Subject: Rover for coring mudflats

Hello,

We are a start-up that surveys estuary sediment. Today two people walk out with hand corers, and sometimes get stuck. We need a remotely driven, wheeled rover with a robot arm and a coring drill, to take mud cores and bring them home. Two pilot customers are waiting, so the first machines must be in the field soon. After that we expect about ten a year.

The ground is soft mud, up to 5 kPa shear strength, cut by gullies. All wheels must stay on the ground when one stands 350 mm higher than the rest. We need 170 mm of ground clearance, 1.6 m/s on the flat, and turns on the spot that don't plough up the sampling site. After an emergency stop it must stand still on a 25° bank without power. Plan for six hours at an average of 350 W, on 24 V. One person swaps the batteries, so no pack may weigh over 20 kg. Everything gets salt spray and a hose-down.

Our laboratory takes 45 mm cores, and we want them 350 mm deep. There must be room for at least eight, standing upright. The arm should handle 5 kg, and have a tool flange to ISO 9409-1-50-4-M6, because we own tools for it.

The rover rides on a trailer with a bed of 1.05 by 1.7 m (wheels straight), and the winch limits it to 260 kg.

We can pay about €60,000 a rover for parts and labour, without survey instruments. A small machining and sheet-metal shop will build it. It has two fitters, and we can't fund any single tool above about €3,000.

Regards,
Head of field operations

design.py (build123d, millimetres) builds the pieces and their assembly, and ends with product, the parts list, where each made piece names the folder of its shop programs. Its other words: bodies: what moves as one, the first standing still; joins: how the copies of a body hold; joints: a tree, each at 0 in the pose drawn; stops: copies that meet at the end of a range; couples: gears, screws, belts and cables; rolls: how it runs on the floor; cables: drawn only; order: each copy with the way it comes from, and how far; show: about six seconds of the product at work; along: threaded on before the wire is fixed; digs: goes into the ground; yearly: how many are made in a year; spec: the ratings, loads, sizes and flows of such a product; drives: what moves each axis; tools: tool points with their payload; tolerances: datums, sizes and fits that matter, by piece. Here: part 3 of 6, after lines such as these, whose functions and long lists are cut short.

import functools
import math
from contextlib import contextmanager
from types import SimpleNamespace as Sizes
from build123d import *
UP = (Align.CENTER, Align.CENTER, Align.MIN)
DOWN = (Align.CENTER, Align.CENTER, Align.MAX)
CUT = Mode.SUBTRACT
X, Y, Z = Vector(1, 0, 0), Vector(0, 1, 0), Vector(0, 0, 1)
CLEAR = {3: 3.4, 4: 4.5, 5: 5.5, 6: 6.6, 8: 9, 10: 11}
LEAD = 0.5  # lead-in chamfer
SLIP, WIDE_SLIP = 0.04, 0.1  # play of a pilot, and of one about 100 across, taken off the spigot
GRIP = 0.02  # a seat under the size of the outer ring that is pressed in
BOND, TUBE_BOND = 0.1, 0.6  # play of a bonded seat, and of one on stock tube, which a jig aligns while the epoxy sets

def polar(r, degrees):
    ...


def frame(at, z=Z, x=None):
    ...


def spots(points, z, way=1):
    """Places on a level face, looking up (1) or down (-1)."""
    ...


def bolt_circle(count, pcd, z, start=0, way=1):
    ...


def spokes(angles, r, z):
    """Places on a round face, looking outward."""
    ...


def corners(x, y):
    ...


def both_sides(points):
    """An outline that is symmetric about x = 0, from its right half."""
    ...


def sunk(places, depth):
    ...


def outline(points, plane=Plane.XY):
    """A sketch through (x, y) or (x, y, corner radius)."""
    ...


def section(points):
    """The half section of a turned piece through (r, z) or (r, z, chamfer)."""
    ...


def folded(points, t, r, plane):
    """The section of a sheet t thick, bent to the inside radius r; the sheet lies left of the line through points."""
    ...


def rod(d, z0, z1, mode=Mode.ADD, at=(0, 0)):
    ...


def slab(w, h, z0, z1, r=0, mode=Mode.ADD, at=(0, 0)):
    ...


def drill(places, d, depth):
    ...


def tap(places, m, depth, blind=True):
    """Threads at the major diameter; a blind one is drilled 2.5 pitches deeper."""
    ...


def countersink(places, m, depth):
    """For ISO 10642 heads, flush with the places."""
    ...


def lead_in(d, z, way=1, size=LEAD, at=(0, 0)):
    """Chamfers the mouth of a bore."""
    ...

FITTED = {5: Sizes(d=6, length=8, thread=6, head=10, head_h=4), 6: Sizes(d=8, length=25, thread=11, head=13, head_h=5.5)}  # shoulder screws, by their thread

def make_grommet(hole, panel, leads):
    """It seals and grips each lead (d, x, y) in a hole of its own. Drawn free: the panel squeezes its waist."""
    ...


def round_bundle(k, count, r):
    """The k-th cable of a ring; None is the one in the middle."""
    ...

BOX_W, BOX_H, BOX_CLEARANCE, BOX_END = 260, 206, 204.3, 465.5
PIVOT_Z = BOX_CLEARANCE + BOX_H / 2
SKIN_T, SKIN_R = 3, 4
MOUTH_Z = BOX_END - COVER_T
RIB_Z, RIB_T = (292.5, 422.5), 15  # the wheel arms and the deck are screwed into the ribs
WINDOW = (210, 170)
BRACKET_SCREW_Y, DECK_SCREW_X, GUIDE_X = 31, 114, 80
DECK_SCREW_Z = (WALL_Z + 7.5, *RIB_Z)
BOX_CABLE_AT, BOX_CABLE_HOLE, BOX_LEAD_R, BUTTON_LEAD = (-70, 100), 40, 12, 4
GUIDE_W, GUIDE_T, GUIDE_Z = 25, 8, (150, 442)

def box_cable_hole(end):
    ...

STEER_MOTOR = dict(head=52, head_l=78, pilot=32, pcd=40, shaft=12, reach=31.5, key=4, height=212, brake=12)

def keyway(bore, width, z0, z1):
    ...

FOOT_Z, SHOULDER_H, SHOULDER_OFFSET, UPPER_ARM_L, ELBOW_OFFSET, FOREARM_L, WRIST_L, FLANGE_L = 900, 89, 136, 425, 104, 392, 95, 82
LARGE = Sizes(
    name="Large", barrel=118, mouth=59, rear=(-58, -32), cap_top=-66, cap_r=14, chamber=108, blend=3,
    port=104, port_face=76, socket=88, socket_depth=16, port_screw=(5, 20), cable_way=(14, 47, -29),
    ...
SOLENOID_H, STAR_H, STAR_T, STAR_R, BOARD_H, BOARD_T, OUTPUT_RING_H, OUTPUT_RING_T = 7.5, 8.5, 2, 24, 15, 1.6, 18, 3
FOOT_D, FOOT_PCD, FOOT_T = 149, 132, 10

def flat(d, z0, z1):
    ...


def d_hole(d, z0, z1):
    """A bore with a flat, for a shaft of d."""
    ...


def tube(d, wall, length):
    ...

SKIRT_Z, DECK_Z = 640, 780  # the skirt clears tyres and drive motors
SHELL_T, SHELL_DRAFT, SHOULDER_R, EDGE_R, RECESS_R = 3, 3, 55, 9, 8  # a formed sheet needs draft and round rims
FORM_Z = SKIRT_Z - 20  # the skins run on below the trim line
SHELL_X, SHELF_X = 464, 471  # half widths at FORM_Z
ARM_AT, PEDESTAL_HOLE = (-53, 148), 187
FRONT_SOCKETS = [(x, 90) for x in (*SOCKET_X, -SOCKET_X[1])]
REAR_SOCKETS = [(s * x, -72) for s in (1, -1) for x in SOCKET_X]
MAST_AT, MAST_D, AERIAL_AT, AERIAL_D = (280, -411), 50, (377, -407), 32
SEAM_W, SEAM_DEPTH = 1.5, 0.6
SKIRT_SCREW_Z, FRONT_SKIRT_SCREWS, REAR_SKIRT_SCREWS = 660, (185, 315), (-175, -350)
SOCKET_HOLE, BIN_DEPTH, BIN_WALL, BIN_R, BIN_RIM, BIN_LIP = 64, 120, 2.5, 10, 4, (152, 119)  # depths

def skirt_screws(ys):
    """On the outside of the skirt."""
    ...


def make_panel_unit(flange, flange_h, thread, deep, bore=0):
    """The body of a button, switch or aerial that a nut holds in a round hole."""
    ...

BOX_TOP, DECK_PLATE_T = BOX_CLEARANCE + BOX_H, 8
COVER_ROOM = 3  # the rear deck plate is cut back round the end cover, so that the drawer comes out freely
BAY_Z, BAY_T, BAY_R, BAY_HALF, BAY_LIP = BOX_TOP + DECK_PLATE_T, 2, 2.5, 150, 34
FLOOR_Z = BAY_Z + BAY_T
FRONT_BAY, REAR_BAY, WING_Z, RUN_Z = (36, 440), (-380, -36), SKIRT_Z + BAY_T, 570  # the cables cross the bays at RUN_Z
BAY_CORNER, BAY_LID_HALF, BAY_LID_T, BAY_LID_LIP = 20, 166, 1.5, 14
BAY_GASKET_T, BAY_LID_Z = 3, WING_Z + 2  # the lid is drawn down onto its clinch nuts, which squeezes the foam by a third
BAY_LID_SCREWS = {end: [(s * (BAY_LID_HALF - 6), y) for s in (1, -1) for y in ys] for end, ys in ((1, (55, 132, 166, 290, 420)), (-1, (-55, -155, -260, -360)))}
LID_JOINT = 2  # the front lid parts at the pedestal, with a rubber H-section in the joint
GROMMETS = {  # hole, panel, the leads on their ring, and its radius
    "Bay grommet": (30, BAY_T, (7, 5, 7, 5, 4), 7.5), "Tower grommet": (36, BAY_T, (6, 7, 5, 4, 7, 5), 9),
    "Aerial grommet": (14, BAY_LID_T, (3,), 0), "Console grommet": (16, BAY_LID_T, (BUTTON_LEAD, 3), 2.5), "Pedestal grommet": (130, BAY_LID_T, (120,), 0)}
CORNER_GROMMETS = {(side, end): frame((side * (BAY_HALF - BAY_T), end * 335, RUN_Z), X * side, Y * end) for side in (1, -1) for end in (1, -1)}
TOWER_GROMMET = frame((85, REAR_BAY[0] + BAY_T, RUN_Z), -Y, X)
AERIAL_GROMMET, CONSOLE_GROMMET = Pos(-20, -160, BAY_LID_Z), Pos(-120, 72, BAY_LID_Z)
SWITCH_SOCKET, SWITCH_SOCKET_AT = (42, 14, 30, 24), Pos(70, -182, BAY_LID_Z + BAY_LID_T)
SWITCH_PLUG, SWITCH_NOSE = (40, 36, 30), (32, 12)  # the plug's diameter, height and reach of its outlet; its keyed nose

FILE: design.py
MAST_SOCKET, MAST_PLUG, MAST_SOCKETS = (20, 10, 16, 12), (15, 30), [frame((BAY_HALF, y, 605), X, Y) for y in (-250, -280)]
AERIAL_PLUG = (9, 15)
FUSE_HATCH_AT, FUSE_HATCH, FUSE_OPENING, FUSE_HATCH_SCREWS = (85, -302), (128, 112), (108, 92), corners(55, 49)
BEAM, BEAM_Y, BEAM_SCREW_X, BEAM_SPACER = (880, 12, 25), {1: 250, -1: -228}, (-420, -175, 175, 420), 5  # a beam over each bay's lid carries its wings
CHARGING_SOCKET, CHARGING_AT = (42, 16, 30, 28), frame((-BAY_HALF, -130, 590), -X, Y)
PEDESTAL_BASE, PEDESTAL_BASE_T, PEDESTAL_TUBE, PEDESTAL_D, PEDESTAL_TOP_T = 150, 12, (120, 4), 172, 15
PEDESTAL_SCREWS = [(x, y) for x, y in corners(66, 42) + corners(42, 66)]
PEDESTAL_TUBE_L = FOOT_Z - PEDESTAL_TOP_T - FLOOR_Z - PEDESTAL_BASE_T
PEDESTAL_CABLE_Z = 145
UNIT_FOOT = 2
UNITS = {  # width, length, height; places in the front bay; places in the rear bay
    "Servo controller": ((28, 130, 80), [(x, 362) for x in (24, 57, 90, 123)], [(x, -305) for x in (-123, -90, -57, -24, 9)] + [(-8, -170)]),
    "Fuse block": ((40, 110, 36), [(120, 205)], [(51, -305)]),
    "Arm converter": ((44, 130, 100), [(62, 215)], []),
    "Arm controller": ((136, 190, 110), [(-70, 335)], []),
    "Shunt regulator": ((36, 100, 50), [(122, 95)], []),
    "Drive shunt": ((36, 100, 50), [], [(-123, -97)]),
    "Inertial unit": ((36, 60, 22), [], [(-8, -72)]),
    "Computer": ((120, 180, 62), [], [(80, -140)]),
    "Main contactor": ((60, 100, 70), [], [(105, -305)]),
}
STOP_BOARD, STOP_BOARD_AT, STOP_BOARD_POST = (100, 70), (-90, -188), 12
STOP_BOARD_HOLES = corners(STOP_BOARD[0] / 2 - 5, STOP_BOARD[1] / 2 - 5)
CHEEK_X, CHEEK_T, CHEEK_Y, CHEEK_TOP = 140, 15, (-478, -410), 712
CHEEK_FEET = [(s * (CHEEK_X + CHEEK_T / 2), y) for s in (1, -1) for y in (CHEEK_Y[0] + 11, CHEEK_Y[1] - 11)]
BRACE_T, BRACE_Y, BRACE_TOP, BRACE_SCREWS = 10, (-446, -285), 595, [(-428, 458), (-428, 578)]  # they take the drill's thrust forward to both of the box's ribs
BRACE_X = CHEEK_X + CHEEK_T + BRACE_T / 2
BRACE_FEET = [(s * BRACE_X, y) for s in (1, -1) for y in (CHEEK_Y[1] + 15, BRACE_Y[1] - 13)]


def moved(points, at):
    return [(x + at[0], y + at[1]) for x, y in points]


def unit_holes(size):
    w, length, _ = size
    return corners(w / 2 - 15, length / 2 - 6) if w > 100 else [(0, s * (length / 2 - 6)) for s in (1, -1)]


def make_unit(size):
    """A bought electronic unit: a ribbed case on a mounting plate, with a row of plugs on top."""
    w, length, h = size
    with BuildPart() as p:
        slab(w, length, 0, UNIT_FOOT, 3)
        slab(w, length - 24, UNIT_FOOT, h - 8, 2)
        slab(12, length - 34, h - 8, h)
        with Locations((0, 0, h)):
            with GridLocations(0, 16, 1, int((length - 40) // 16)):
                Box(8, 11, 10, mode=CUT)
        drill(spots(unit_holes(size), UNIT_FOOT), CLEAR[4], UNIT_FOOT)
    return p.part


def floor_threads(end):
    """The tapped holes of a deck plate, by size; end is 1 at the front and -1 at the rear."""
    threads = {4: [h for size, *bays in UNITS.values() for at in bays[end < 0] for h in moved(unit_holes(size), at)]}
    return threads | ({6: moved(PEDESTAL_SCREWS, ARM_AT)} if end > 0 else {3: moved(STOP_BOARD_HOLES, STOP_BOARD_AT)})


def deck_screws(end):
    return [(s * DECK_SCREW_X, end * y) for s in (1, -1) for y in DECK_SCREW_Z]


def deck_plate(end, side, windows):
    with BuildPart() as p:
        extrude(outline(both_sides(side)), DECK_PLATE_T, dir=Z)
        for w, length, *at in windows:
            slab(w, length, 0, DECK_PLATE_T, 15, CUT, at)
        drill(spots([box_cable_hole(end)], DECK_PLATE_T), BOX_CABLE_HOLE + 16, DECK_PLATE_T)
        countersink(spots(deck_screws(end), DECK_PLATE_T), 6, DECK_PLATE_T)
        for m, points in floor_threads(end).items():
            tap(spots(points, DECK_PLATE_T), m, DECK_PLATE_T, False)
        if end < 0:
            countersink(spots(CHEEK_FEET, 0, -1), 8, DECK_PLATE_T)
            countersink(spots(BRACE_FEET, 0, -1), 6, DECK_PLATE_T)
    return p.part


def make_front_deck_plate():
    return deck_plate(1, [(BAY_HALF, 32, 8), (BAY_HALF, FRONT_BAY[1], 8)], [(190, 90, 0, 362), (80, 80, *ARM_AT), (60, 90, 80, 212)])


def make_rear_deck_plate():
    wide, notch = BRACE_X + 10, BOX_W / 2 + COVER_ROOM
    side = [(notch, COVER_ROOM - MOUTH_Z, 5), (notch, CHEEK_Y[0], 3), (wide, CHEEK_Y[0], 8), (wide, BRACE_Y[1] + 5, 15), (BAY_HALF, BRACE_Y[1] + 35, 15), (BAY_HALF, -32, 8)]
    return deck_plate(-1, side, [(190, 66, 0, -305), (100, 130, 80, -140)])


def beam_screws(end, z, way=1):
    return spots([(x, BEAM_Y[end]) for x in BEAM_SCREW_X], z, way)


def wall_grommets(end):
    """Inside the walls, looking out."""
    return [("Bay grommet", CORNER_GROMMETS[side, end]) for side in (1, -1)] + [("Tower grommet", TOWER_GROMMET)] * (end < 0)


def bay(end, y0, y1, lip, sockets, screws):
    """A tray with two wings, whose lips carry the shell's skirt."""
    lean, bend = math.tan(math.radians(SHELL_DRAFT)), BAY_R + BAY_T + 1
    skirt = SHELL_X - SHELL_T * math.hypot(1, lean) - (SKIRT_Z - FORM_Z) * lean
    right = [(BAY_HALF, BAY_Z), (BAY_HALF, SKIRT_Z), (skirt, SKIRT_Z), (skirt - BAY_LIP * lean, SKIRT_Z + BAY_LIP)]
    wing = skirt - 9
    far_end = [(wing, lip[1]), (436, 374), (305, y1 - bend)] if end > 0 else [(wing, lip[1]), (wing, y1 - bend)]
    plan = both_sides([(wing, y0 + bend), (wing, lip[0]), (SHELL_X, lip[0]), (SHELL_X, lip[1])] + far_end)
    with BuildPart() as p:
        extrude(folded([(-x, z) for x, z in reversed(right)] + right, BAY_T, BAY_R, Plane.XZ), 500, both=True)
        extrude(outline(plan, Plane.XY.offset(BAY_Z)), 300, dir=Z, mode=Mode.INTERSECT)
        extrude(folded([(y0, WING_Z), (y0, BAY_Z), (y1, BAY_Z), (y1, WING_Z)], BAY_T, BAY_R, Plane.YZ), BAY_HALF - bend, both=True)
        drill(spots(sockets, WING_Z), SOCKET_HOLE, BAY_T)
        drill(spots([box_cable_hole(end)], FLOOR_Z), BOX_CABLE_HOLE + 16, BAY_T)
        for m, points in floor_threads(end).items():
            drill(spots(points, FLOOR_Z), CLEAR[m], BAY_T)
        for name, place in wall_grommets(end):
            drill([place * Pos(0, 0, BAY_T)], GROMMETS[name][0], BAY_T)
        drill(sunk(skirt_screws(screws), SHELL_T) + beam_screws(end, WING_Z) + spots(BAY_LID_SCREWS[end], WING_Z), 5.4, BAY_T)
        if end < 0:
            drill([CHARGING_AT], CHARGING_SOCKET[2] + 0.5, BAY_T)
            drill(MAST_SOCKETS, MAST_SOCKET[2] + 0.5, BAY_T)
    return p.part


def make_bay_beam():
    length, w, h = BEAM
    with BuildPart() as p:
        slab(w, h, -length / 2, length / 2)
        drill([frame((0, h / 2, x), Y) for x in BEAM_SCREW_X], CLEAR[4], h)
    return p.part


def grommet_hole(name, k):
    _, _, leads, r = GROMMETS[name]
    return round_bundle(k, len(leads), r)


def bay_grommet(name):
    hole, panel, leads, _ = GROMMETS[name]
    return make_grommet(hole, panel, [(d, *grommet_hole(name, k)) for k, d in enumerate(leads)])


def make_bay_corner():
    """Bonded into a bay's open corner with sealing adhesive; the corner is on the z axis."""
    with BuildPart() as p:
        extrude(folded([(0, BAY_CORNER), (0, 0), (BAY_CORNER, 0)], BAY_T, BAY_R, Plane.XY.offset(FLOOR_Z + BAY_R)), WING_Z - FLOOR_Z - BAY_R, dir=Z)
    return p.part


def bay_gasket(end, y0, y1):
    with BuildPart() as p:
        slab(2 * BAY_LID_HALF, y1 - y0 + 4, 0, BAY_GASKET_T, 3, at=(0, (y0 + y1) / 2))
        slab(2 * BAY_HALF - 10, y1 - y0 - 14, 0, BAY_GASKET_T, 5, CUT, (0, (y0 + y1) / 2))
        drill(spots(BAY_LID_SCREWS[end], BAY_GASKET_T), 8.2, BAY_GASKET_T)
    return p.part


def make_front_bay_gasket():
    return bay_gasket(1, *FRONT_BAY)


def make_rear_bay_gasket():
    return bay_gasket(-1, *REAR_BAY)


def bay_lid(end, y0, y1, lips, grommets):
    """Its lips (at y0, at y1) hang over the bay's end walls and shed the water outside."""
    y0, y1, low = y0 - 3.5 * lips[0], y1 + 3.5 * lips[1], BAY_LID_Z - BAY_LID_LIP
    line = [(y0, low)] * lips[0] + [(y0, BAY_LID_Z), (y1, BAY_LID_Z)] + [(y1, low)] * lips[1]
    with BuildPart() as p:
        extrude(folded(line, BAY_LID_T, BAY_LID_T, Plane.YZ), BAY_LID_HALF, both=True)
        drill(spots([q for q in BAY_LID_SCREWS[end] if y0 < q[1] < y1], BAY_LID_Z + BAY_LID_T), CLEAR[4], BAY_LID_T)
        for name, place in grommets:
            drill([place * Pos(0, 0, BAY_LID_T)], GROMMETS[name][0], BAY_LID_T)
    return p.part


def make_front_lid():
    return bay_lid(1, ARM_AT[1] + LID_JOINT / 2, FRONT_BAY[1], (False, True), [("Pedestal grommet", Pos(*ARM_AT, BAY_LID_Z))])


def make_pedestal_lid():
    return bay_lid(1, FRONT_BAY[0], ARM_AT[1] - LID_JOINT / 2, (True, False), [("Pedestal grommet", Pos(*ARM_AT, BAY_LID_Z)), ("Console grommet", CONSOLE_GROMMET)])


def make_rear_lid():
    top = BAY_LID_Z + BAY_LID_T
    with BuildPart() as p:
        add(bay_lid(-1, *REAR_BAY, (True, True), [("Aerial grommet", AERIAL_GROMMET)]))
        drill([SWITCH_SOCKET_AT], SWITCH_SOCKET[2] + 0.5, BAY_LID_T)
        slab(*FUSE_OPENING, BAY_LID_Z, top, 20, CUT, FUSE_HATCH_AT)
        drill(spots(moved(FUSE_HATCH_SCREWS, FUSE_HATCH_AT), top), 5.4, BAY_LID_T)
    return p.part


def make_fuse_hatch():
    """It comes out through the bin's frame."""
    with BuildPart() as p:
        slab(*FUSE_HATCH, 0, BAY_T, 6)
        drill(spots(FUSE_HATCH_SCREWS, BAY_T), CLEAR[4], BAY_T)
    return p.part


def make_hatch_gasket():
    with BuildPart() as p:
        slab(*FUSE_HATCH, 0, BAY_GASKET_T, 6)
        slab(*FUSE_OPENING, 0, BAY_GASKET_T, 20, CUT)
        drill(spots(FUSE_HATCH_SCREWS, BAY_GASKET_T), 8.2, BAY_GASKET_T)
    return p.part


def make_switch_socket():
    with BuildPart() as p:
        add(make_panel_unit(*SWITCH_SOCKET))
        d_hole(SWITCH_NOSE[0], SWITCH_SOCKET[1] - SWITCH_NOSE[1], SWITCH_SOCKET[1])
    return p.part


def make_switch_plug():
    """An angled plug; its leads leave toward +x."""
    d, h, reach = SWITCH_PLUG
    with BuildPart() as p:
        revolve(section([(0, 0), (d / 2, 0, 1), (d / 2, h, 3), (0, h)]), Axis.Z)
        with Locations(frame((0, 0, h / 2), X)):
            Cylinder(12, reach, align=UP)
        rod(SWITCH_NOSE[0], -SWITCH_NOSE[1], 0)
        flat(SWITCH_NOSE[0], -SWITCH_NOSE[1], 0)
    return p.part


def make_lid_seal(side):
    """From the pedestal's grommet to the lid's edge."""
    x0, x1 = ARM_AT[0] + side * (GROMMETS["Pedestal grommet"][0] / 2 + 3), side * BAY_LID_HALF
    half = [(5, -0.8), (5, 0.1), (LID_JOINT / 2, 0.1), (LID_JOINT / 2, BAY_LID_T - 0.1), (5, BAY_LID_T - 0.1), (5, BAY_LID_T + 1.2)]
    with BuildPart() as p:
        extrude(outline(both_sides(half), Plane.YZ.offset(x0)), abs(x1 - x0), dir=X * side)
    return p.part


def make_front_bay():
    return bay(1, *FRONT_BAY, (165, 335), FRONT_SOCKETS, FRONT_SKIRT_SCREWS)


def make_rear_bay():
    return bay(-1, *REAR_BAY, (-366, -155), REAR_SOCKETS, REAR_SKIRT_SCREWS)


def make_pedestal_base():
    with BuildPart() as p:
        slab(PEDESTAL_BASE, PEDESTAL_BASE, 0, PEDESTAL_BASE_T, 20)
        rod(90, 0, PEDESTAL_BASE_T, CUT)
        drill(spots(PEDESTAL_SCREWS, PEDESTAL_BASE_T), CLEAR[6], PEDESTAL_BASE_T)
    return p.part


def make_pedestal_tube():
    with BuildPart() as p:
        add(tube(*PEDESTAL_TUBE, PEDESTAL_TUBE_L))
        drill(spokes([90], PEDESTAL_TUBE[0] / 2, PEDESTAL_CABLE_Z), 20, 10)
    return p.part


def make_pedestal_top():
    with BuildPart() as p:
        revolve(section([(LARGE.cup / 2, 0), (PEDESTAL_D / 2, 0), (PEDESTAL_D / 2, PEDESTAL_TOP_T), (LARGE.cup / 2, PEDESTAL_TOP_T)]), Axis.Z)
        tap(bolt_circle(4, FOOT_PCD, PEDESTAL_TOP_T, 45), 8, PEDESTAL_TOP_T, False)
    return p.part


def make_stop_board():
    with BuildPart() as p:
        slab(*STOP_BOARD, 0, BOARD_T, 3)
        drill(spots(STOP_BOARD_HOLES, BOARD_T), 3.2, BOARD_T)
    return p.part


# ---------------------------------------------------------------- Drill tower and instruments
TOWER_HALF, TOWER_Y, TOWER_Z, TOWER_PLATE_T, POST, PANEL_T = 116, (-724, -470), (595, 1310), 15, 20, 2
POST_X, POST_Y = TOWER_HALF - PANEL_T - POST / 2, (TOWER_Y[0] + POST / 2, TOWER_Y[1] - 2 - POST / 2)

POSTS = [(s * POST_X, y) for s in (1, -1) for y in POST_Y]
PANEL_SCREW_Z, TIE_Z, TIE_D = (750, 1020, 1280), 930, 10
YOKE_Z, YOKE_T, YOKE_Y, YOKE_SCREW_Y = (620, 700), 20, (-517, -413), (-460, -425)
YOKE_GRIP = 16  # under the head of each fitted screw; pulling a core at the feed's peak shears one with 1.55 kN
DOOR_W, DOOR_TOP, FLOOR_SLOT = 130, 870, 66  # the arm carries a tube in and out on the left, with the gripper's drive upward
FEED_Y, FEED_LEAD, FEED_STROKE, FEED_STUB, FEED_BEARING = -548, 10, 600, 28, (12, 32, 10)  # 6201, fixed at the top and floating at the foot
FEED_FLOAT, FEED_NUT_T, FEED_RACEWAY, FEED_WAVE = 1, 6, 1.2, (25, 31.5, 2)  # a wave spring preloads the floating bearing
ROD_D, ROD_X, ROD_SEAT = 20, 48, 7  # the rods are screwed to the floor, and slide in the top plate
RODS = [(s * ROD_X, FEED_Y) for s in (1, -1)]
FEED_MOTOR_SCREWS = [polar(31, a) for a in (35, 145, 215, 325)]
CARRIAGE_Z, CARRIAGE_Y, RAM_HALF, RAM_T, RAM_R = (1215, 1290), (FEED_Y - 60, FEED_Y + 24), 74, 3, 4
RAM_Y, RAM_FOOT_Z, RAM_FOOT_T, SPINDLE_Y = (-693, -590), 896, 12, -615
RAM_SCREWS = [(FEED_Y - y, z) for y in (27, 52) for z in (CARRIAGE_Z[0] + 12, CARRIAGE_Z[1] - 12)]
RAM_FOOT_Y, RAM_FOOT_SCREWS = (-680, -576), [(y, RAM_FOOT_Z + RAM_FOOT_T / 2) for y in (-668, -600)]
BALL_NUT, BALL_NUT_PCD, BUSH, BUFFER = (28, 45, 48, 10), 38, (28, 30), (34, 20)
SPINDLE_MOTOR = STEER_MOTOR | dict(height=190, brake=0)
CHUCK_D, CHUCK_L, CHUCK_BORE, SPIGOT_L, SPINDLE_L = 44, 46, 24, 34, 120
PIN_D, PIN_L, PIN_Z, BAYONET_TURN, DETENT_Z = 8, 40, 12, 60, 26  # heights above the chuck's mouth
SPINDLE_BEARING, SPINDLE_BEARING_Z = (30, 55, 13), (49, 97)  # 6006
QUILL_D, QUILL_FLANGE, QUILL_PILOT, QUILL_SCREWS = 65, 78, (60, 3), [polar(34, a) for a in (60, 120, 240, 300)]
CHUCK_Z = RAM_FOOT_Z + 1 - SPINDLE_L
CORE_TUBE, CORE_TUBE_L, CORE_HEAD_D, CORE_HEAD_T, CORE_BORE, SHOE_L, SHOE_LAP = (50, 1.5), 500, 70, 64, 45, 30, 15
CORE_PLUG_L, CORE_PILOT_PLAY, NECK_D, NECK_Z, VENT_D, VENT_VALVE = 30, 0.2, 44, (10, 56), 5, (10, 11)
CORE_SEAL, CORE_SEAL_Z, CORE_SCREWS = (43, 2.5), -24, spokes([60, 180, 300], CORE_TUBE[0] / 2, -11)
CORE_MOUTH, CORE_RELIEF, SEAL_LEAD_ANGLE = 48.4, (48, 16), 15  # the tube's mouth, the bore in which the O-ring passes the screw holes, and their lead-ins to ISO 3601-2
CLIP_Z, CLIP_LOOP, RAM_CLIP_LOOP, CLIP_T = PANEL_SCREW_Z, (30, 11.5, 20), (18, 8, 13), 1.5  # the cable clips: their loop's place and bore
# The spindle's leads follow the ram in a cable chain that hangs between it and the right panel, and stays above the floor
CHAIN, CHAIN_ROOM, CHAIN_R, CHAIN_END, CHAIN_SCREW_Y, CHAIN_SPACER = (22, 15), (16, 10), 55, (30, 14), 10.5, 13
CHAIN_X, CHAIN_Y, CHAIN_TOP = RAM_HALF + CHAIN_SPACER + CHAIN[0] / 2, -610, 1262
CHAIN_Z = CHAIN_TOP - FEED_STROKE / 2
OUTRIGGER_Z, OUTRIGGER_T, OUTRIGGER_Y, OUTRIGGER_SCREW_Y, OUTRIGGER_FLOOR = 646, 20, (-452, -382), (-442, -420), 6  # under the shell
MAST_FOOT_BORE, MAST_FOOT_PCD, MAST_BOND = 24, 35, 0.4  # the mast is drawn tube
MAST_TOP, MAST_CAP_T, CAMERA_R, CAMERA_H, CAMERA_PCD = 1337, 8, 71, 135, 66
AERIAL_TOP, MAST_WALL, ANTENNA_POST_D = 2130, 2, 30
ANTENNA_AT, ANTENNA_Z, ANTENNA_D, TRAY_D, TRAY_T, ANTENNA_PCD = (0, -486), 1495, 186, 208, 6, 120
SCANNER_Y, SCANNER_TOP, SCANNER_SCREWS = -615, 1325, [(-645, 1260), (-585, 1260)]
SCANNER_HOOD = [(0, -65), (84, -65), (146, -32), (146, 32), (84, 65), (0, 65)]
JUNCTION_AT, JUNCTION_SCREWS = (-514, 1240), [(-514, 1222), (-514, 1258)]
POD_Z, POD_H, RADIO_AT = 786, 84, (-11, -74)
MAST_HOLE, MAST_HOLE_Z = 16, POD_Z + 30
POD = [(-10, 12, 16), (-62, -4, 16), (-86, -52, 26), (-86, -176, 16), (24, -134, 16), (24, -20, 16)]  # about the mast: its foot, and its roof
POD_ROOF = [(-6, 2, 8), (-26, -4, 8), (-34, -24, 16), (-34, -128, 16), (12, -118, 8), (12, -24, 8)]
POD_SEAM_AT, POD_SEAM_SLANT = (-86, -100), 25


def on_sides(points, x):
    """Places (y, z) on the faces at x and -x, looking outward."""
    return [frame((s * x, y, z), X * s, Y) for s in (1, -1) for y, z in points]


def make_tower_cheek():
    with BuildPart() as p:
        extrude(outline([(CHEEK_Y[0], BAY_Z), (CHEEK_Y[1], BAY_Z), (CHEEK_Y[1], CHEEK_TOP, 3), (CHEEK_Y[0], CHEEK_TOP, 3)], Plane.YZ), CHEEK_T / 2, both=True)
        drill([frame((CHEEK_T / 2, y, z), X) for y in YOKE_SCREW_Y for z in YOKE_Z], CLEAR[8], CHEEK_T)
        drill([frame((CHEEK_T / 2, y, OUTRIGGER_Z + OUTRIGGER_T / 2), X) for y in OUTRIGGER_SCREW_Y], CLEAR[8], CHEEK_T)
        tap(spots([(0, y) for _, y in CHEEK_FEET[:2]], BAY_Z, -1), 8, 19)
        tap([frame((CHEEK_T / 2, y, z), X) for y, z in BRACE_SCREWS], 8, CHEEK_T, False)
    return p.part


def make_tower_brace():
    (y0, y1), post, sill = BRACE_Y, CHEEK_Y[1], BAY_Z + 24
    with BuildPart() as p:
        extrude(outline([(y0, BAY_Z), (y1, BAY_Z), (y1, sill, 5), (post, BRACE_TOP, 10), (y0, BRACE_TOP, 5)], Plane.YZ), BRACE_T / 2, both=True)
        extrude(outline([(post, sill, 6), (y1 - 24, sill, 6), (post, BRACE_TOP - 30, 6)], Plane.YZ), BRACE_T / 2, both=True, mode=CUT)
        drill([frame((BRACE_T / 2, y, z), X) for y, z in BRACE_SCREWS], CLEAR[8], BRACE_T)
        tap(spots([(0, y) for _, y in BRACE_FEET[:2]], BAY_Z, -1), 6, 18.5)
    return p.part


def make_tower_yoke():
    """The fitted screws' heads lie in notches, clear of the cheeks."""
    inside, seat, (y0, y1) = YOKE_Y[1] - (CHEEK_X - TOWER_HALF), TOWER_HALF + YOKE_GRIP, [POST_Y[1] + s * (FITTED[6].head / 2 + 3) for s in (-1, 1)]
    with BuildPart() as p:
        extrude(outline(both_sides([(CHEEK_X, YOKE_Y[1], 2), (CHEEK_X, y1, 2), (seat, y1, 3), (seat, y0, 3), (CHEEK_X, y0, 2), (CHEEK_X, YOKE_Y[0], 2), (TOWER_HALF, YOKE_Y[0], 2),
                                    (TOWER_HALF, inside, 7)])), YOKE_T / 2, both=True)
        tap(on_sides([(y, 0) for y in YOKE_SCREW_Y], CHEEK_X), 8, 17)
        drill(on_sides([(POST_Y[1], 0)], seat), FITTED[6].d, YOKE_GRIP)
    return p.part


def tower_post(front):
    with BuildPart() as p:
        slab(POST, POST, *TOWER_Z)
        tap(spots([(0, 0)], TOWER_Z[1]) + spots([(0, 0)], TOWER_Z[0], -1), 6, 14)
        tap([frame((POST / 2, 0, z), X) for z in PANEL_SCREW_Z], 4, POST, False)
        if front:
            tap([frame((POST / 2, 0, z), X) for z in YOKE_Z], 6, POST, False)
            drill([frame((POST / 2, 0, z), X) for z in YOKE_Z], FITTED[6].d, FITTED[6].length - YOKE_GRIP - PANEL_T + 0.8)
        else:
            drill([frame((POST / 2, 0, TIE_Z), X)], CLEAR[4], POST)
    return p.part


def make_front_post():
    return tower_post(True)


def make_rear_post():
    return tower_post(False)


def make_tower_tie():
    half = POST_X - POST / 2
    with BuildPart() as p:
        rod(TIE_D, -half, half)
        tap(spots([(0, 0)], half) + spots([(0, 0)], -half, -1), 4, 11)
    return p.part


def tower_panel(door, unit_screws):
    z0, z1, y0, y1 = TOWER_Z[0] + 0.5, TOWER_Z[1] - 0.5, SPINDLE_Y - DOOR_W / 2, SPINDLE_Y + DOOR_W / 2
    holes = [(4, [(y, z) for y in POST_Y for z in PANEL_SCREW_Z] + [(POST_Y[0], TIE_Z)]), (FITTED[6].d, [(POST_Y[1], z) for z in YOKE_Z]), *unit_screws]
    opening = [(y0, z0, 3), (y0, DOOR_TOP, 20), (y1, DOOR_TOP, 20), (y1, z0, 3)] if door else []
    with BuildPart() as p:
        extrude(outline([(TOWER_Y[0], z0), *opening, (TOWER_Y[1], z0), (TOWER_Y[1], z1), (TOWER_Y[0], z1)], Plane.YZ), PANEL_T / 2, both=True)
        for m, points in holes:
            drill([frame((PANEL_T / 2, y, z), X) for y, z in points], CLEAR[m], PANEL_T)
    return p.part


def make_tower_panel():
    return tower_panel(False, [(4, JUNCTION_SCREWS + [(CHAIN_Y + CHAIN_R + s * CHAIN_SCREW_Y, CHAIN_Z + CHAIN_END[1] / 2) for s in (1, -1)]), (5, SCANNER_SCREWS)])


def make_door_panel():
    return tower_panel(True, [])


def tower_plate(rod_seat):
    """The posts stand on z = 0; the floor is turned over."""
    t, inside = TOWER_PLATE_T, POST_X - POST / 2
    with BuildPart() as p:
        extrude(outline(both_sides([(TOWER_HALF, TOWER_Y[1], 2), (TOWER_HALF, TOWER_Y[0] - 8), (inside, TOWER_Y[0] - 8), (inside, TOWER_Y[0], 5)])), t, dir=Z)
        extrude(outline(both_sides([(inside, -572, 6), (inside, TOWER_Y[0] + POST, 6)])), t, dir=Z, mode=CUT)
        rod(FEED_BEARING[1] - 5, 0, t, CUT, (0, FEED_Y))
        drill(spots(RODS, 0, -1), ROD_D, rod_seat)
        for at in RODS:
            lead_in(ROD_D, 0, -1, at=at)
        countersink(spots(POSTS, t), 6, t)
    return p.part


def make_tower_plate():
    """The feed motor's flange holds the bearing down in its seat."""
    t = TOWER_PLATE_T
    with BuildPart() as p:
        add(tower_plate(ROD_SEAT + 2))
        drill(spots([(0, FEED_Y)], t), FEED_BEARING[1], FEED_BEARING[2])
        lead_in(FEED_BEARING[1], t, at=(0, FEED_Y))
        drill(spots([ANTENNA_AT], t), CLEAR[8], t)
        tap(spots(moved(FEED_MOTOR_SCREWS, (0, FEED_Y)), t), 4, t, False)
    return p.part


def make_tower_floor():
    t = TOWER_PLATE_T
    with BuildPart() as p:
        add(tower_plate(ROD_SEAT))
        slab(2 * POST, FLOOR_SLOT, 0, t, mode=CUT, at=(POST_X, SPINDLE_Y))
        drill(spots([(0, FEED_Y)], 0, -1), FEED_BEARING[1], FEED_FLOAT + FEED_BEARING[2] + FEED_WAVE[2])
        lead_in(FEED_BEARING[1], 0, -1, at=(0, FEED_Y))
        countersink(spots(RODS, t), 6, t)
    return p.part


def make_guide_rod():
    z0, z1 = TOWER_Z[0] - ROD_SEAT, TOWER_Z[1] + ROD_SEAT
    with BuildPart() as p:
        rod(ROD_D - 0.02, z0, z1)
        tap(spots([(0, 0)], z0, -1), 6, 18.5)
    return p.part


def make_ball_screw():
    top, journal, width = TOWER_Z[1] + TOWER_PLATE_T, FEED_BEARING[0] / 2, FEED_BEARING[2]
    foot, stub = TOWER_Z[0] - FEED_FLOAT, top + FEED_NUT_T + 1
    with BuildPart() as p:
        revolve(section([(0, foot - width), (journal, foot - width, LEAD), (journal, foot), (8, foot), (8, top - width), (journal, top - width), (journal, stub, LEAD), (5, stub),
                         (5, top + FEED_STUB, LEAD), (0, top + FEED_STUB)]), Axis.Z)
        flat(10, stub, top + FEED_STUB)
    return p.part


def make_ball_nut():
    d, length, flange, t = BALL_NUT
    with BuildPart() as p:
        rod(d - SLIP, 0, length)
        rod(flange, -t, 0)
        rod(16.06, -t, length, CUT)
        drill(bolt_circle(4, BALL_NUT_PCD, 0, 45), CLEAR[5], t)
    return p.part


def make_feed_motor():
    with BuildPart() as p:
        slab(62, 48, 0, 6, 5)
        rod(44, 6, 150)
        rod(25, 0, FEED_NUT_T + 1, CUT)
        rod(18.06, 0, FEED_STUB + 8, CUT)
        drill(spots(FEED_MOTOR_SCREWS, 6), CLEAR[4], 6)
    return p.part


def make_feed_motor_output():
    with BuildPart() as p:
        rod(18, FEED_NUT_T + 1, FEED_STUB + 7.9)
        d_hole(10, FEED_NUT_T + 1, FEED_STUB + 1)
    return p.part


def make_carriage():
    (z0, z1), w = CARRIAGE_Z, RAM_HALF - RAM_T
    with BuildPart() as p:
        slab(2 * w, CARRIAGE_Y[1] - CARRIAGE_Y[0], z0, z1, 2, at=(0, sum(CARRIAGE_Y) / 2))
        slab(2 * w - 34, 48, z0, z1, 11, CUT, (0, CARRIAGE_Y[0] + 10))
        for x, d in ((-ROD_X, BUSH[0]), (0, BALL_NUT[0]), (ROD_X, BUSH[0])):
            rod(d, z0, z1, CUT, (x, FEED_Y))
            lead_in(d, z0, -1, at=(x, FEED_Y))
        tap([Pos(0, FEED_Y) * h for h in bolt_circle(4, BALL_NUT_PCD, z0, 45, -1)], 5, 12)
        tap(on_sides(RAM_SCREWS, w), 5, 11)
    return p.part


def make_ram():
    front, (z0, z1) = FEED_Y - 19, CARRIAGE_Z
    with BuildPart() as p:
        extrude(folded([(-RAM_HALF, front), (-RAM_HALF, RAM_Y[0]), (RAM_HALF, RAM_Y[0]), (RAM_HALF, front)], RAM_T, RAM_R, Plane.XY.offset(RAM_FOOT_Z)), z1 - RAM_FOOT_Z, dir=Z)
        extrude(outline([(RAM_Y[1], RAM_FOOT_Z - 1), (front + 1, RAM_FOOT_Z - 1), (front + 1, z0), (RAM_Y[1], z0, 15)], Plane.YZ), RAM_HALF + 1, both=True, mode=CUT)
        drill(on_sides(RAM_SCREWS + RAM_FOOT_SCREWS, RAM_HALF), CLEAR[5], RAM_T)
        drill([frame((RAM_HALF, CHAIN_Y - CHAIN_R + s * CHAIN_SCREW_Y, CHAIN_TOP + CHAIN_END[1] / 2), X) for s in (1, -1)], CLEAR[4], RAM_T)
        with BuildSketch(Plane.YZ.offset(RAM_HALF)):
            with Locations((SPINDLE_Y, RAM_FOOT_Z + RAM_FOOT_T + SPINDLE_MOTOR["height"] - 10)):
                SlotOverall(64, 18, rotation=90)  # for the spindle motor's leads
        extrude(amount=-RAM_T, mode=CUT)
    return p.part


def make_ram_foot():
    w, top, axis = RAM_HALF - RAM_T, RAM_FOOT_Z + RAM_FOOT_T, (0, SPINDLE_Y)
    with BuildPart() as p:
        slab(2 * w, RAM_FOOT_Y[1] - RAM_FOOT_Y[0], RAM_FOOT_Z, top, 3, at=(0, sum(RAM_FOOT_Y) / 2))
        rod(SPINDLE_MOTOR["pilot"], RAM_FOOT_Z, top, CUT, axis)
        lead_in(SPINDLE_MOTOR["pilot"], top, at=axis)
        rod(QUILL_PILOT[0], RAM_FOOT_Z, RAM_FOOT_Z + QUILL_PILOT[1] + 0.5, CUT, axis)
        drill([Pos(*axis) * h for h in bolt_circle(4, SPINDLE_MOTOR["pcd"], top, 45) + spots(QUILL_SCREWS, top)], CLEAR[5], RAM_FOOT_T)
        tap(on_sides(RAM_FOOT_SCREWS, w), 5, 11)
    return p.part


def make_spindle_housing():
    """Its two bearings take the tube's thrust and side load off the gear motor; z = 0 is the chuck's mouth."""
    (low, high), seat, top = SPINDLE_BEARING_Z, (SPINDLE_BEARING[1] - GRIP) / 2, RAM_FOOT_Z - CHUCK_Z
    pilot, end, shoulder = (QUILL_PILOT[0] - SLIP) / 2, top + QUILL_PILOT[1], low + SPINDLE_BEARING[2]
    with BuildPart() as p:
        revolve(section([(seat, low - 1, LEAD), (QUILL_D / 2, low - 1, 1), (QUILL_D / 2, top - 16), (QUILL_FLANGE / 2, top - 16, 1), (QUILL_FLANGE / 2, top), (pilot, top), (pilot, end, LEAD),
                         (seat, end, LEAD), (seat, high), (seat - 2.5, high), (seat - 2.5, shoulder), (seat, shoulder)]), Axis.Z)
        tap(spots(QUILL_SCREWS, top), 5, 11)
    return p.part


def make_chuck():
    """The spindle with its bayonet. The tube's head seats on z = 0; drilling, clockwise from above, keeps the cross pin at the slots' ends, and a sixth of a turn back frees it."""
    r, bore, seat, keyed = CHUCK_D / 2, SPINDLE_MOTOR["shaft"] / 2, SPINDLE_BEARING[0] / 2, SPINDLE_L - 24
    low, clip, width = SPINDLE_BEARING_Z[0], SPINDLE_BEARING_Z[1] + SPINDLE_BEARING[2], PIN_D + 0.4
    with BuildPart() as p:
        revolve(section([(CHUCK_BORE / 2, 0, 1.5), (r, 0, 1), (r, CHUCK_L, 1), (seat + 3, CHUCK_L), (seat + 3, low), (seat, low), (seat, clip), (14.3, clip), (14.3, clip + 1.6), (seat, clip + 1.6),
                         (seat, SPINDLE_L, LEAD), (bore, SPINDLE_L, LEAD), (bore, keyed), (9, keyed), (9, SPIGOT_L + 2), (CHUCK_BORE / 2, SPIGOT_L + 2)]), Axis.Z)
        keyway(2 * bore, SPINDLE_MOTOR["key"], keyed, SPINDLE_L)
        for s in (1, -1):
            with BuildSketch(Plane((0, 2 * s, PIN_Z), X * s, Y * s)):
                with Locations((r / 2, 0)):
                    SlotCenterToCenter(r, width)
            extrude(amount=r, mode=CUT)
        Box(CHUCK_D + 2, width, PIN_Z, rotation=(0, 0, 90 - BAYONET_TURN), align=UP, mode=CUT)
        tap(spokes([0], r, DETENT_Z), 6, r - CHUCK_BORE / 2 + 1, False)
    return p.part


def make_ball_plunger():
    with BuildPart() as p:
        rod(6, 0, 14)
        with Locations((0, 0, 0.75)):
            Sphere(1.75)
        slab(8, 1, 12.8, 14, mode=CUT)
    return p.part


def core_tube_mouth():
    """Points (r, z) from the tube's upper end inward: a lead-in, the relief, and the cone that squeezes the O-ring once it is past the holes."""
    mouth, relief, bore, slope = CORE_MOUTH / 2, CORE_RELIEF[0] / 2, CORE_TUBE[0] / 2 - CORE_TUBE[1], math.tan(math.radians(SEAL_LEAD_ANGLE))
    floor = CORE_TUBE_L - CORE_RELIEF[1]
    return [(mouth, CORE_TUBE_L), (relief, CORE_TUBE_L - (mouth - relief) / slope), (relief, floor), (bore, floor - (relief - bore) / slope)]


def make_core_tube():
    mouth = core_tube_mouth()
    with BuildPart() as p:
        add(tube(*CORE_TUBE, CORE_TUBE_L))
        revolve(section([(0, CORE_TUBE_L), *mouth, (0, mouth[-1][1])]), Axis.Z, mode=CUT)
        drill([Pos(0, 0, CORE_TUBE_L) * s for s in CORE_SCREWS], CLEAR[5], 3)
    return p.part


def make_core_head():
    """It lies on the tube's end at z = 0, and the tube breathes out through its flange. Without its three screws it pulls off, and a rod pushes the core out from the shoe."""
    plug, r, neck, spigot, top = (CORE_TUBE[0] - TUBE_BOND) / 2 - CORE_TUBE[1], CORE_HEAD_D / 2, NECK_D / 2, CHUCK_BORE / 2 - 0.04, CORE_HEAD_T + SPIGOT_L
    groove, low, high, vent = CORE_SEAL[0] / 2, CORE_SEAL_Z - 0.7 * CORE_SEAL[1], CORE_SEAL_Z + 0.7 * CORE_SEAL[1], NECK_Z[0] / 2
    pilot, step = (CORE_RELIEF[0] - CORE_PILOT_PLAY) / 2, 0.5 - CORE_RELIEF[1]
    with BuildPart() as p:
        revolve(section([(0, -CORE_PLUG_L), (plug, -CORE_PLUG_L, 1), (plug, low), (groove, low), (groove, high), (plug, high), (plug, step), (pilot, step, LEAD), (pilot, 0),
                         (r, 0), (r, NECK_Z[0], 1), (neck, NECK_Z[0]), (neck, NECK_Z[1]), (neck + 5, NECK_Z[1]), (neck + 5, CORE_HEAD_T, 1), (spigot, CORE_HEAD_T), (spigot, top, 2.5), (0, top)]), Axis.Z)
        drill(spots([(0, 0)], -CORE_PLUG_L, -1), *VENT_VALVE)
        drill(spots([(0, 0)], -CORE_PLUG_L, -1), 7, CORE_PLUG_L + vent + 4)
        drill(spokes([0], r, vent), VENT_D, r)
        tap(CORE_SCREWS, 5, 13.5)
        drill(spokes([90], CHUCK_BORE / 2, CORE_HEAD_T + PIN_Z), PIN_D, CHUCK_BORE)
        drill(spokes([0], CHUCK_BORE / 2, CORE_HEAD_T + DETENT_Z), 3.2, CHUCK_BORE)  # the plunger's ball sits in either mouth
    return p.part


def make_vent_valve():
    """Air leaves as the core enters; on the way up it shuts, and suction holds the wet core. Two barbs keep it in its seat."""
    r, length = VENT_VALVE[0] / 2, VENT_VALVE[1]
    barbs = [point for z in (1.5, 5.5) for point in ((r, z), (r + 0.16, z), (r + 0.16, z + 1), (r, z + 3))]
    with BuildPart() as p:
        revolve(section([(VENT_D / 2, 0), (r, 0), *barbs, (r, length, 0.4), (VENT_D / 2, length)]), Axis.Z)
    return p.part


def make_cutting_shoe():
    """The tube ends on z = 0; the narrower bore holds the wet core."""
    bore, seat, r, edge = CORE_BORE / 2, (CORE_TUBE[0] + TUBE_BOND) / 2, CORE_TUBE[0] / 2 + 2, SHOE_LAP - SHOE_L
    with BuildPart() as p:
        revolve(section([(bore, edge), (bore + 0.3, edge), (r, -3), (r, SHOE_LAP, LEAD), (seat, SHOE_LAP, LEAD), (seat, 0), (bore, 0)]), Axis.Z)
    return p.part


def mast_screws(z):
    return bolt_circle(3, MAST_FOOT_PCD, z, 30, -1)


def make_outrigger():
    x0, top, (y0, y1) = CHEEK_X + CHEEK_T, OUTRIGGER_Z + OUTRIGGER_T, OUTRIGGER_Y
    with BuildPart() as p:
        extrude(outline([(x0, y0), (MAST_AT[0] + 25, y0 + 6, 40), (AERIAL_AT[0] + 25, AERIAL_AT[1] - 22, 18), (AERIAL_AT[0] + 25, y1 + 1, 18), (MAST_AT[0] - 30, y1 + 1, 30), (x0, CHEEK_Y[1])],
                        Plane.XY.offset(OUTRIGGER_Z)), OUTRIGGER_T, dir=Z)
        drill(spots([MAST_AT], top), MAST_D + TUBE_BOND, OUTRIGGER_T - OUTRIGGER_FLOOR)
        lead_in(MAST_D + TUBE_BOND, top, at=MAST_AT)
        drill(spots([MAST_AT], top), MAST_FOOT_BORE, OUTRIGGER_T)
        drill([Pos(*MAST_AT) * h for h in mast_screws(OUTRIGGER_Z)], CLEAR[5], OUTRIGGER_FLOOR)
        tap(spots([AERIAL_AT], top), 10, OUTRIGGER_T, False)
        tap([frame((x0, y, OUTRIGGER_Z + OUTRIGGER_T / 2), -X) for y in OUTRIGGER_SCREW_Y], 8, 22)
    return p.part


def make_camera_mast():
    with BuildPart() as p:
        add(tube(MAST_D, MAST_WALL, MAST_TOP - OUTRIGGER_Z - OUTRIGGER_FLOOR))
        drill(spokes([270], MAST_D / 2, MAST_HOLE_Z - OUTRIGGER_Z - OUTRIGGER_FLOOR), MAST_HOLE, 5)
    return p.part


def make_mast_foot():
    """Three screws from below free the mast, and then the rear shell lifts off."""
    bore, plug = MAST_FOOT_BORE / 2, (MAST_D - MAST_BOND) / 2 - MAST_WALL
    with BuildPart() as p:
        revolve(section([(bore, 0, 1), (plug, 0), (plug, 30, 1), (bore, 30, 1)]), Axis.Z)
        tap(mast_screws(0), 5, 12)
    return p.part


def make_cable_clip(loop, m):
    """Its tab lies on z = 0 round its screw."""
    reach, height, bore = loop
    with BuildPart() as p:
        with BuildSketch(Plane.XZ):
            add(outline([(-6, 0), (reach, 0), (reach, CLIP_T), (-6, CLIP_T)]))
            with Locations((reach, height)):
                Circle(bore / 2 + CLIP_T - 0.1)
                Circle(bore / 2, mode=CUT)
        extrude(amount=6, both=True)
        drill(spots([(0, 0)], CLIP_T), CLEAR[m], CLIP_T)
    return p.part


def chain_screws(side):
    return [frame((side * CHAIN[0] / 2, s * CHAIN_SCREW_Y, CHAIN_END[1] / 2), X * side, Y) for s in (1, -1)]


def make_chain_end():
    """The chain hangs from z = 0, and the leads are tied where they leave at the top."""
    with BuildPart() as p:
        slab(CHAIN[0], CHAIN_END[0], 0, CHAIN_END[1])
        slab(*CHAIN_ROOM, 0, CHAIN_END[1], 2, CUT)
        drill(chain_screws(1), 4, CHAIN[0])
    return p.part


def make_chain_bend():
    with BuildPart() as p:
        with BuildSketch():
            with Locations((0, -CHAIN_R)):
                Rectangle(*CHAIN)
                Rectangle(*CHAIN_ROOM, mode=CUT)
        revolve(axis=Axis.X, revolution_arc=180)
        with Locations(*[Rot(a, 0, 0) * Pos(0, -CHAIN_R) for a in range(10, 180, 20)]):
            Box(CHAIN_ROOM[0], 2 * CHAIN[1], 10, mode=CUT)
    return p.part


def make_mast_cap():
    plug = (MAST_D - MAST_BOND) / 2 - MAST_WALL
    with BuildPart() as p:
        revolve(section([(18, -25), (plug, -25, 1), (plug, 0), (40, 0), (40, MAST_CAP_T, LEAD), (18, MAST_CAP_T)]), Axis.Z)
        drill(bolt_circle(3, CAMERA_PCD, MAST_CAP_T), CLEAR[4], MAST_CAP_T)
    return p.part


def make_panoramic_camera():
    inside = CAMERA_R * math.cos(math.radians(36))
    with BuildPart() as p:
        with BuildSketch() as s:
            RegularPolygon(CAMERA_R, 5)
            fillet(s.vertices(), 3)
        extrude(amount=CAMERA_H)
        with Locations(*spokes([36 + 72 * k for k in range(5)], inside, CAMERA_H - 45)):
            Cone(14, 26, 8, align=DOWN, mode=CUT)  # five lenses
        drill(bolt_circle(3, CAMERA_PCD, 0, 0, -1), 4, 9)
    return p.part


def make_aerial():
    length = AERIAL_TOP - OUTRIGGER_Z - OUTRIGGER_T
    with BuildPart() as p:
        revolve(section([(0, -OUTRIGGER_T), (5, -OUTRIGGER_T, 1), (5, 0), (AERIAL_D / 2, 0, LEAD), (AERIAL_D / 2, length, 2), (0, length)]), Axis.Z)
    return p.part


def pod_body(wall):
    def level(points, z):
        return Pos(0, 0, z) * offset(outline(points), -wall - 0.01, kind=Kind.INTERSECTION, mode=Mode.PRIVATE)
    with BuildPart() as p:
        loft([level(POD, -wall / 10), level(POD_ROOF, POD_H - wall)], ruled=True)
    return p.part


def make_radio_pod():
    """A hood on the mast, open below."""
    with BuildPart() as p:
        with Locations(Pos(*POD_SEAM_AT) * Rot(0, 0, POD_SEAM_SLANT)):
            Box(4 * POD_H, SEAM_W, 4 * POD_H)
        add(pod_body(SEAM_DEPTH), mode=CUT)
    seam = p.part
    with BuildPart() as p:
        add(pod_body(0))
        add([pod_body(3), seam], mode=CUT)
        revolve(outline([(0, 0), (MAST_D / 2 + 4, 0), (MAST_D / 2 + 4, POD_H, 3), (0, POD_H)], Plane.XZ), Axis.Z)
        rod(MAST_D + MAST_BOND, 0, POD_H, CUT)
        drill(spokes([270], MAST_D / 2 + 5, MAST_HOLE_Z - POD_Z), MAST_HOLE + 1, 10)
    return p.part


def make_radio():
    with BuildPart() as p:
        slab(36, 70, -32, 0, 6)
    return p.part


def make_antenna_post():
    length = ANTENNA_Z - TOWER_Z[1] - TOWER_PLATE_T
    with BuildPart() as p:
        rod(ANTENNA_POST_D, 0, length)
        tap(spots([(0, 0)], length) + spots([(0, 0)], 0, -1), 8, 22)
    return p.part


def make_antenna_tray():
    with BuildPart() as p:
        with BuildSketch():
            Circle(TRAY_D / 2 + 7)
            with PolarLocations(0, 3):
                add(outline([(0, 0), polar(TRAY_D, -45), (TRAY_D * 1.2, 0), polar(TRAY_D, 45)]), mode=CUT)
            Circle(TRAY_D / 2)
        extrude(amount=TRAY_T)
        countersink(spots([(0, 0)], TRAY_T), 8, TRAY_T)
        drill(bolt_circle(3, ANTENNA_PCD, TRAY_T), CLEAR[5], TRAY_T)
        drill(spots([(0, 40)], TRAY_T), 16, TRAY_T)
    return p.part


def make_satellite_antenna():
    with BuildPart() as p:
        revolve(outline([(0, 0), (ANTENNA_D / 2, 0), (ANTENNA_D / 2, 26, 10), (40, 36, 200), (0, 36)], Plane.XZ), Axis.Z)
        drill(bolt_circle(3, ANTENNA_PCD, 0, 0, -1), 5, 9)
    return p.part


def scanner_screws(x):
    return [frame((x, y - SCANNER_Y, z - SCANNER_TOP), -X, Y) for y, z in SCANNER_SCREWS]


def scanner_hood_plan(inset, z):
    return Pos(0, 0, z) * offset(outline(SCANNER_HOOD), -inset, kind=Kind.INTERSECTION, mode=Mode.PRIVATE)


def make_scanner_hood():
    """Its back is on x = 0 and its top on z = 0."""
    with BuildPart() as p:
        extrude(outline(SCANNER_HOOD), 120, dir=-Z)
        extrude(scanner_hood_plan(3, -5), 115, dir=-Z, mode=CUT)
        extrude(scanner_hood_plan(6, 0), 2, dir=-Z, mode=CUT)
        drill(scanner_screws(0), CLEAR[5], 3)
        drill(spots([(23, 0)], 0), CLEAR[5], 5)
    return p.part


def make_scanner_lid():
    with BuildPart() as p:
        extrude(scanner_hood_plan(6.4, 0), 2, dir=Z)
        drill(spots([(23, 0)], 2), CLEAR[5], 2)
    return p.part


def make_laser_scanner():
    with BuildPart() as p:
        slab(104, 102, -122, -5, 8, at=(55, 0))
        with Locations((60, 0, -122)):
            Cone(34, 44, 48, align=DOWN)  # its window
        drill(scanner_screws(3) + spots([(23, 0)], -5), 5, 9)
    return p.part


def junction_screws(x):
    return [frame((x, y - JUNCTION_AT[0], z - JUNCTION_AT[1]), -X, Y) for y, z in JUNCTION_SCREWS]


def make_junction_box():
    with BuildPart() as p:
        slab(30, 44, -30, 30, 3, at=(15, 0))
        rod(18, 30, 40, at=(14, -12))
        drill(junction_screws(0), 4, 9)
    return p.part


# ---------------------------------------------------------------- Layout: where each copy lies, on which body, and how it gets there
PLACES, BODIES, FASTENERS = {}, {"front": [], "rear": []}, {}
JOINS, JOINTS, COUPLES, DRIVES, STOPS, CABLES, ORDER = [], [], [], [], [], [], []
BENCH = [ORDER]  # the steps of the product, then those of each group that is being built aside
SCREWS = {"Cap": "ISO4762", "Reducer": "ISO4762", "Pole": "ISO4762", "Countersunk": "ISO10642", "Button": "ISO7380", "Set": "ISO4026", "Sealing": "ISO10642"}
LOCKS = {"Button": "nylon patch", "Pole": "nylon patch", "Sealing": "O-ring under the head, thread lock",  # thread lock would crack covers and battery cases
         "Reducer": "class 12.9, thread lock"}  # tightened as the reducer's maker asks, they grip with 300 or 65 N m, more than its teeth may ever see
HERE, OVER = Location(), Rot(180, 0, 0)


def listed(v):
    return [round(c, 4) + 0 for c in v]


class Site:
    """A frame on one body. Places, points and ways are given in that frame."""

    def __init__(self, body, at=HERE):
        self.body, self.at = body, at

    def on(self, body):
        return Site(body, self.at)

    def moved(self, place):
        return Site(self.body, self.at * place)

    def point(self, *p):
        return listed((self.at * Pos(*p)).position)

    def way(self, v):
        return listed((self.at * Pos(*v)).position - self.at.position)

    def place(self, name, where=HERE):
        PLACES.setdefault(name, []).append(self.at * where)
        copy = f"{name}-{len(PLACES[name])}"
        BODIES.setdefault(self.body, []).append(copy)
        return copy

    def step(self, copies, *moves):
        """The moves lead from the copies' place outward."""
        ways = [self.way(m) for m in moves]
        if len(ways) == 1:
            BENCH[-1].append({"put": copies, "from": listed(Vector(ways[0]).normalized()), "travel": round(Vector(ways[0]).length)})
        else:
            BENCH[-1].append({"put": copies} | ({"path": ways} if ways else {}))
        return copies

    def put(self, name, where=HERE, *moves, **joins):
        copy = self.step([self.place(name, where)], *moves)[0]
        JOINS.extend([copy, other, kind] for kind, others in joins.items() for other in ([others] if isinstance(others, str) else others))
        return copy

    def put_each(self, name, places, travel, *then, **joins):
        """Each copy comes in along its own z; those that come from the same side share a step."""
        sides = {}
        for p in places:
            sides.setdefault(tuple(Site(self.body, p).way(Z * travel)), []).append(self.place(name, p))
        copies = [copy for way, side in sides.items() for copy in self.step(side, way, *then)]
        JOINS.extend([copy, other, kind] for kind, other in joins.items() for copy in copies)
        return copies

    def screws(self, head, m, length, places, *then):
        name = f"{head} screw M{m}x{length}"
        lock = LOCKS.get(head, "thread lock")
        FASTENERS[name] = {"bought": f"{SCREWS[head]} M{m}x{length}, {lock}", "finish": "blackened steel" if head == "Reducer" else "stainless steel"}
        return self.put_each(name, places, length + 3, *then)

    def fitted_screws(self, m, places):
        return self.put_each(f"Fitted screw M{m}", places, FITTED[m].length + FITTED[m].thread + 3)

    def bearing(self, size, where, inner_body, *moves, seat=None):
        rings = self.step([self.place(f"Bearing {size} outer ring", where), self.on(inner_body).place(f"Bearing {size} inner ring", where)], *moves)
        if seat:
            press(rings[0], seat)
        return rings[1]

    @contextmanager
    def group(self, name, *moves):
        BENCH.append([])
        yield
        steps = BENCH.pop()
        ORDER.append({"group": name, "steps": steps})
        self.step(["@" + name], *moves)

    def joint(self, name, moves, axis=Z, span=None, kind="hinge", **more):
        JOINTS.append({"name": name, "type": kind, "on": self.body, "moves": moves, "at": self.point(0, 0, 0), "axis": self.way(axis)} | ({"range": list(span)} if span else {}) | more)

    def via(self, x, y, z, way=None):
        """A point of a cable; without a way, the cable runs from the point before toward the next."""
        return [self.body, self.point(x, y, z), way and self.way(Vector(way).normalized())]


def up(z):
    return Pos(0, 0, z)


def press(copy, other):
    JOINS.append([copy, other, "press"])


def in_place(how):
    """The copy that was put last needs no way in."""
    BENCH[-1][-1]["in_place"] = how


def couple(follows, drive, ratio, between, **more):
    COUPLES.append({"follows": follows, "drive": drive, "ratio": ratio, "between": between} | more)


def drive(joint, by, rated, peak, speed, brake=False):
    DRIVES.append({"joint": joint, "by": by, "rated": rated, "peak": peak, "speed": speed, "brake": brake})


FRONT, REAR = Site("front"), Site("rear")
HALVES = {1: FRONT, -1: REAR}
BOXES = {end: half.moved(frame((0, 0, PIVOT_Z), Y * end, X * -end)) for end, half in HALVES.items()}


def weld_box(box, end):
    """What is screwed to its outside (pivot, brackets, deck) is bedded in sealing mastic."""
    bottom = box.put("Box bottom", Rot(0, 0, 180))
    for z in RIB_Z:
        box.put("Box rib", up(z), Y * BOX_H, weld=bottom)
    ends = [box.put("Pivot wall", HERE, Z * -20, weld=bottom), box.put("Mouth frame", up(MOUTH_Z), Z * 20, weld=bottom)]
    top = box.put("Box top", HERE, Y * BOX_H, weld=[bottom, *ends])
    for s in (1, -1):
        guides = [frame((x * GUIDE_X, -s * WINDOW[1] / 2, 0), Y * s, X * -s) for x in (1, -1)]
        box.step([box.place("Drawer guide", g) for g in guides], Y * s, Z * 320)
        box.screws("Countersunk", 5, 20, [g * Pos(0, z, GUIDE_T) for g in guides for z in RIB_Z])
    HALVES[end].put(f"{box.body.capitalize()} box grommet", Pos(*box_cable_hole(end), BOX_TOP - SKIN_T), Z * 20, press=top)
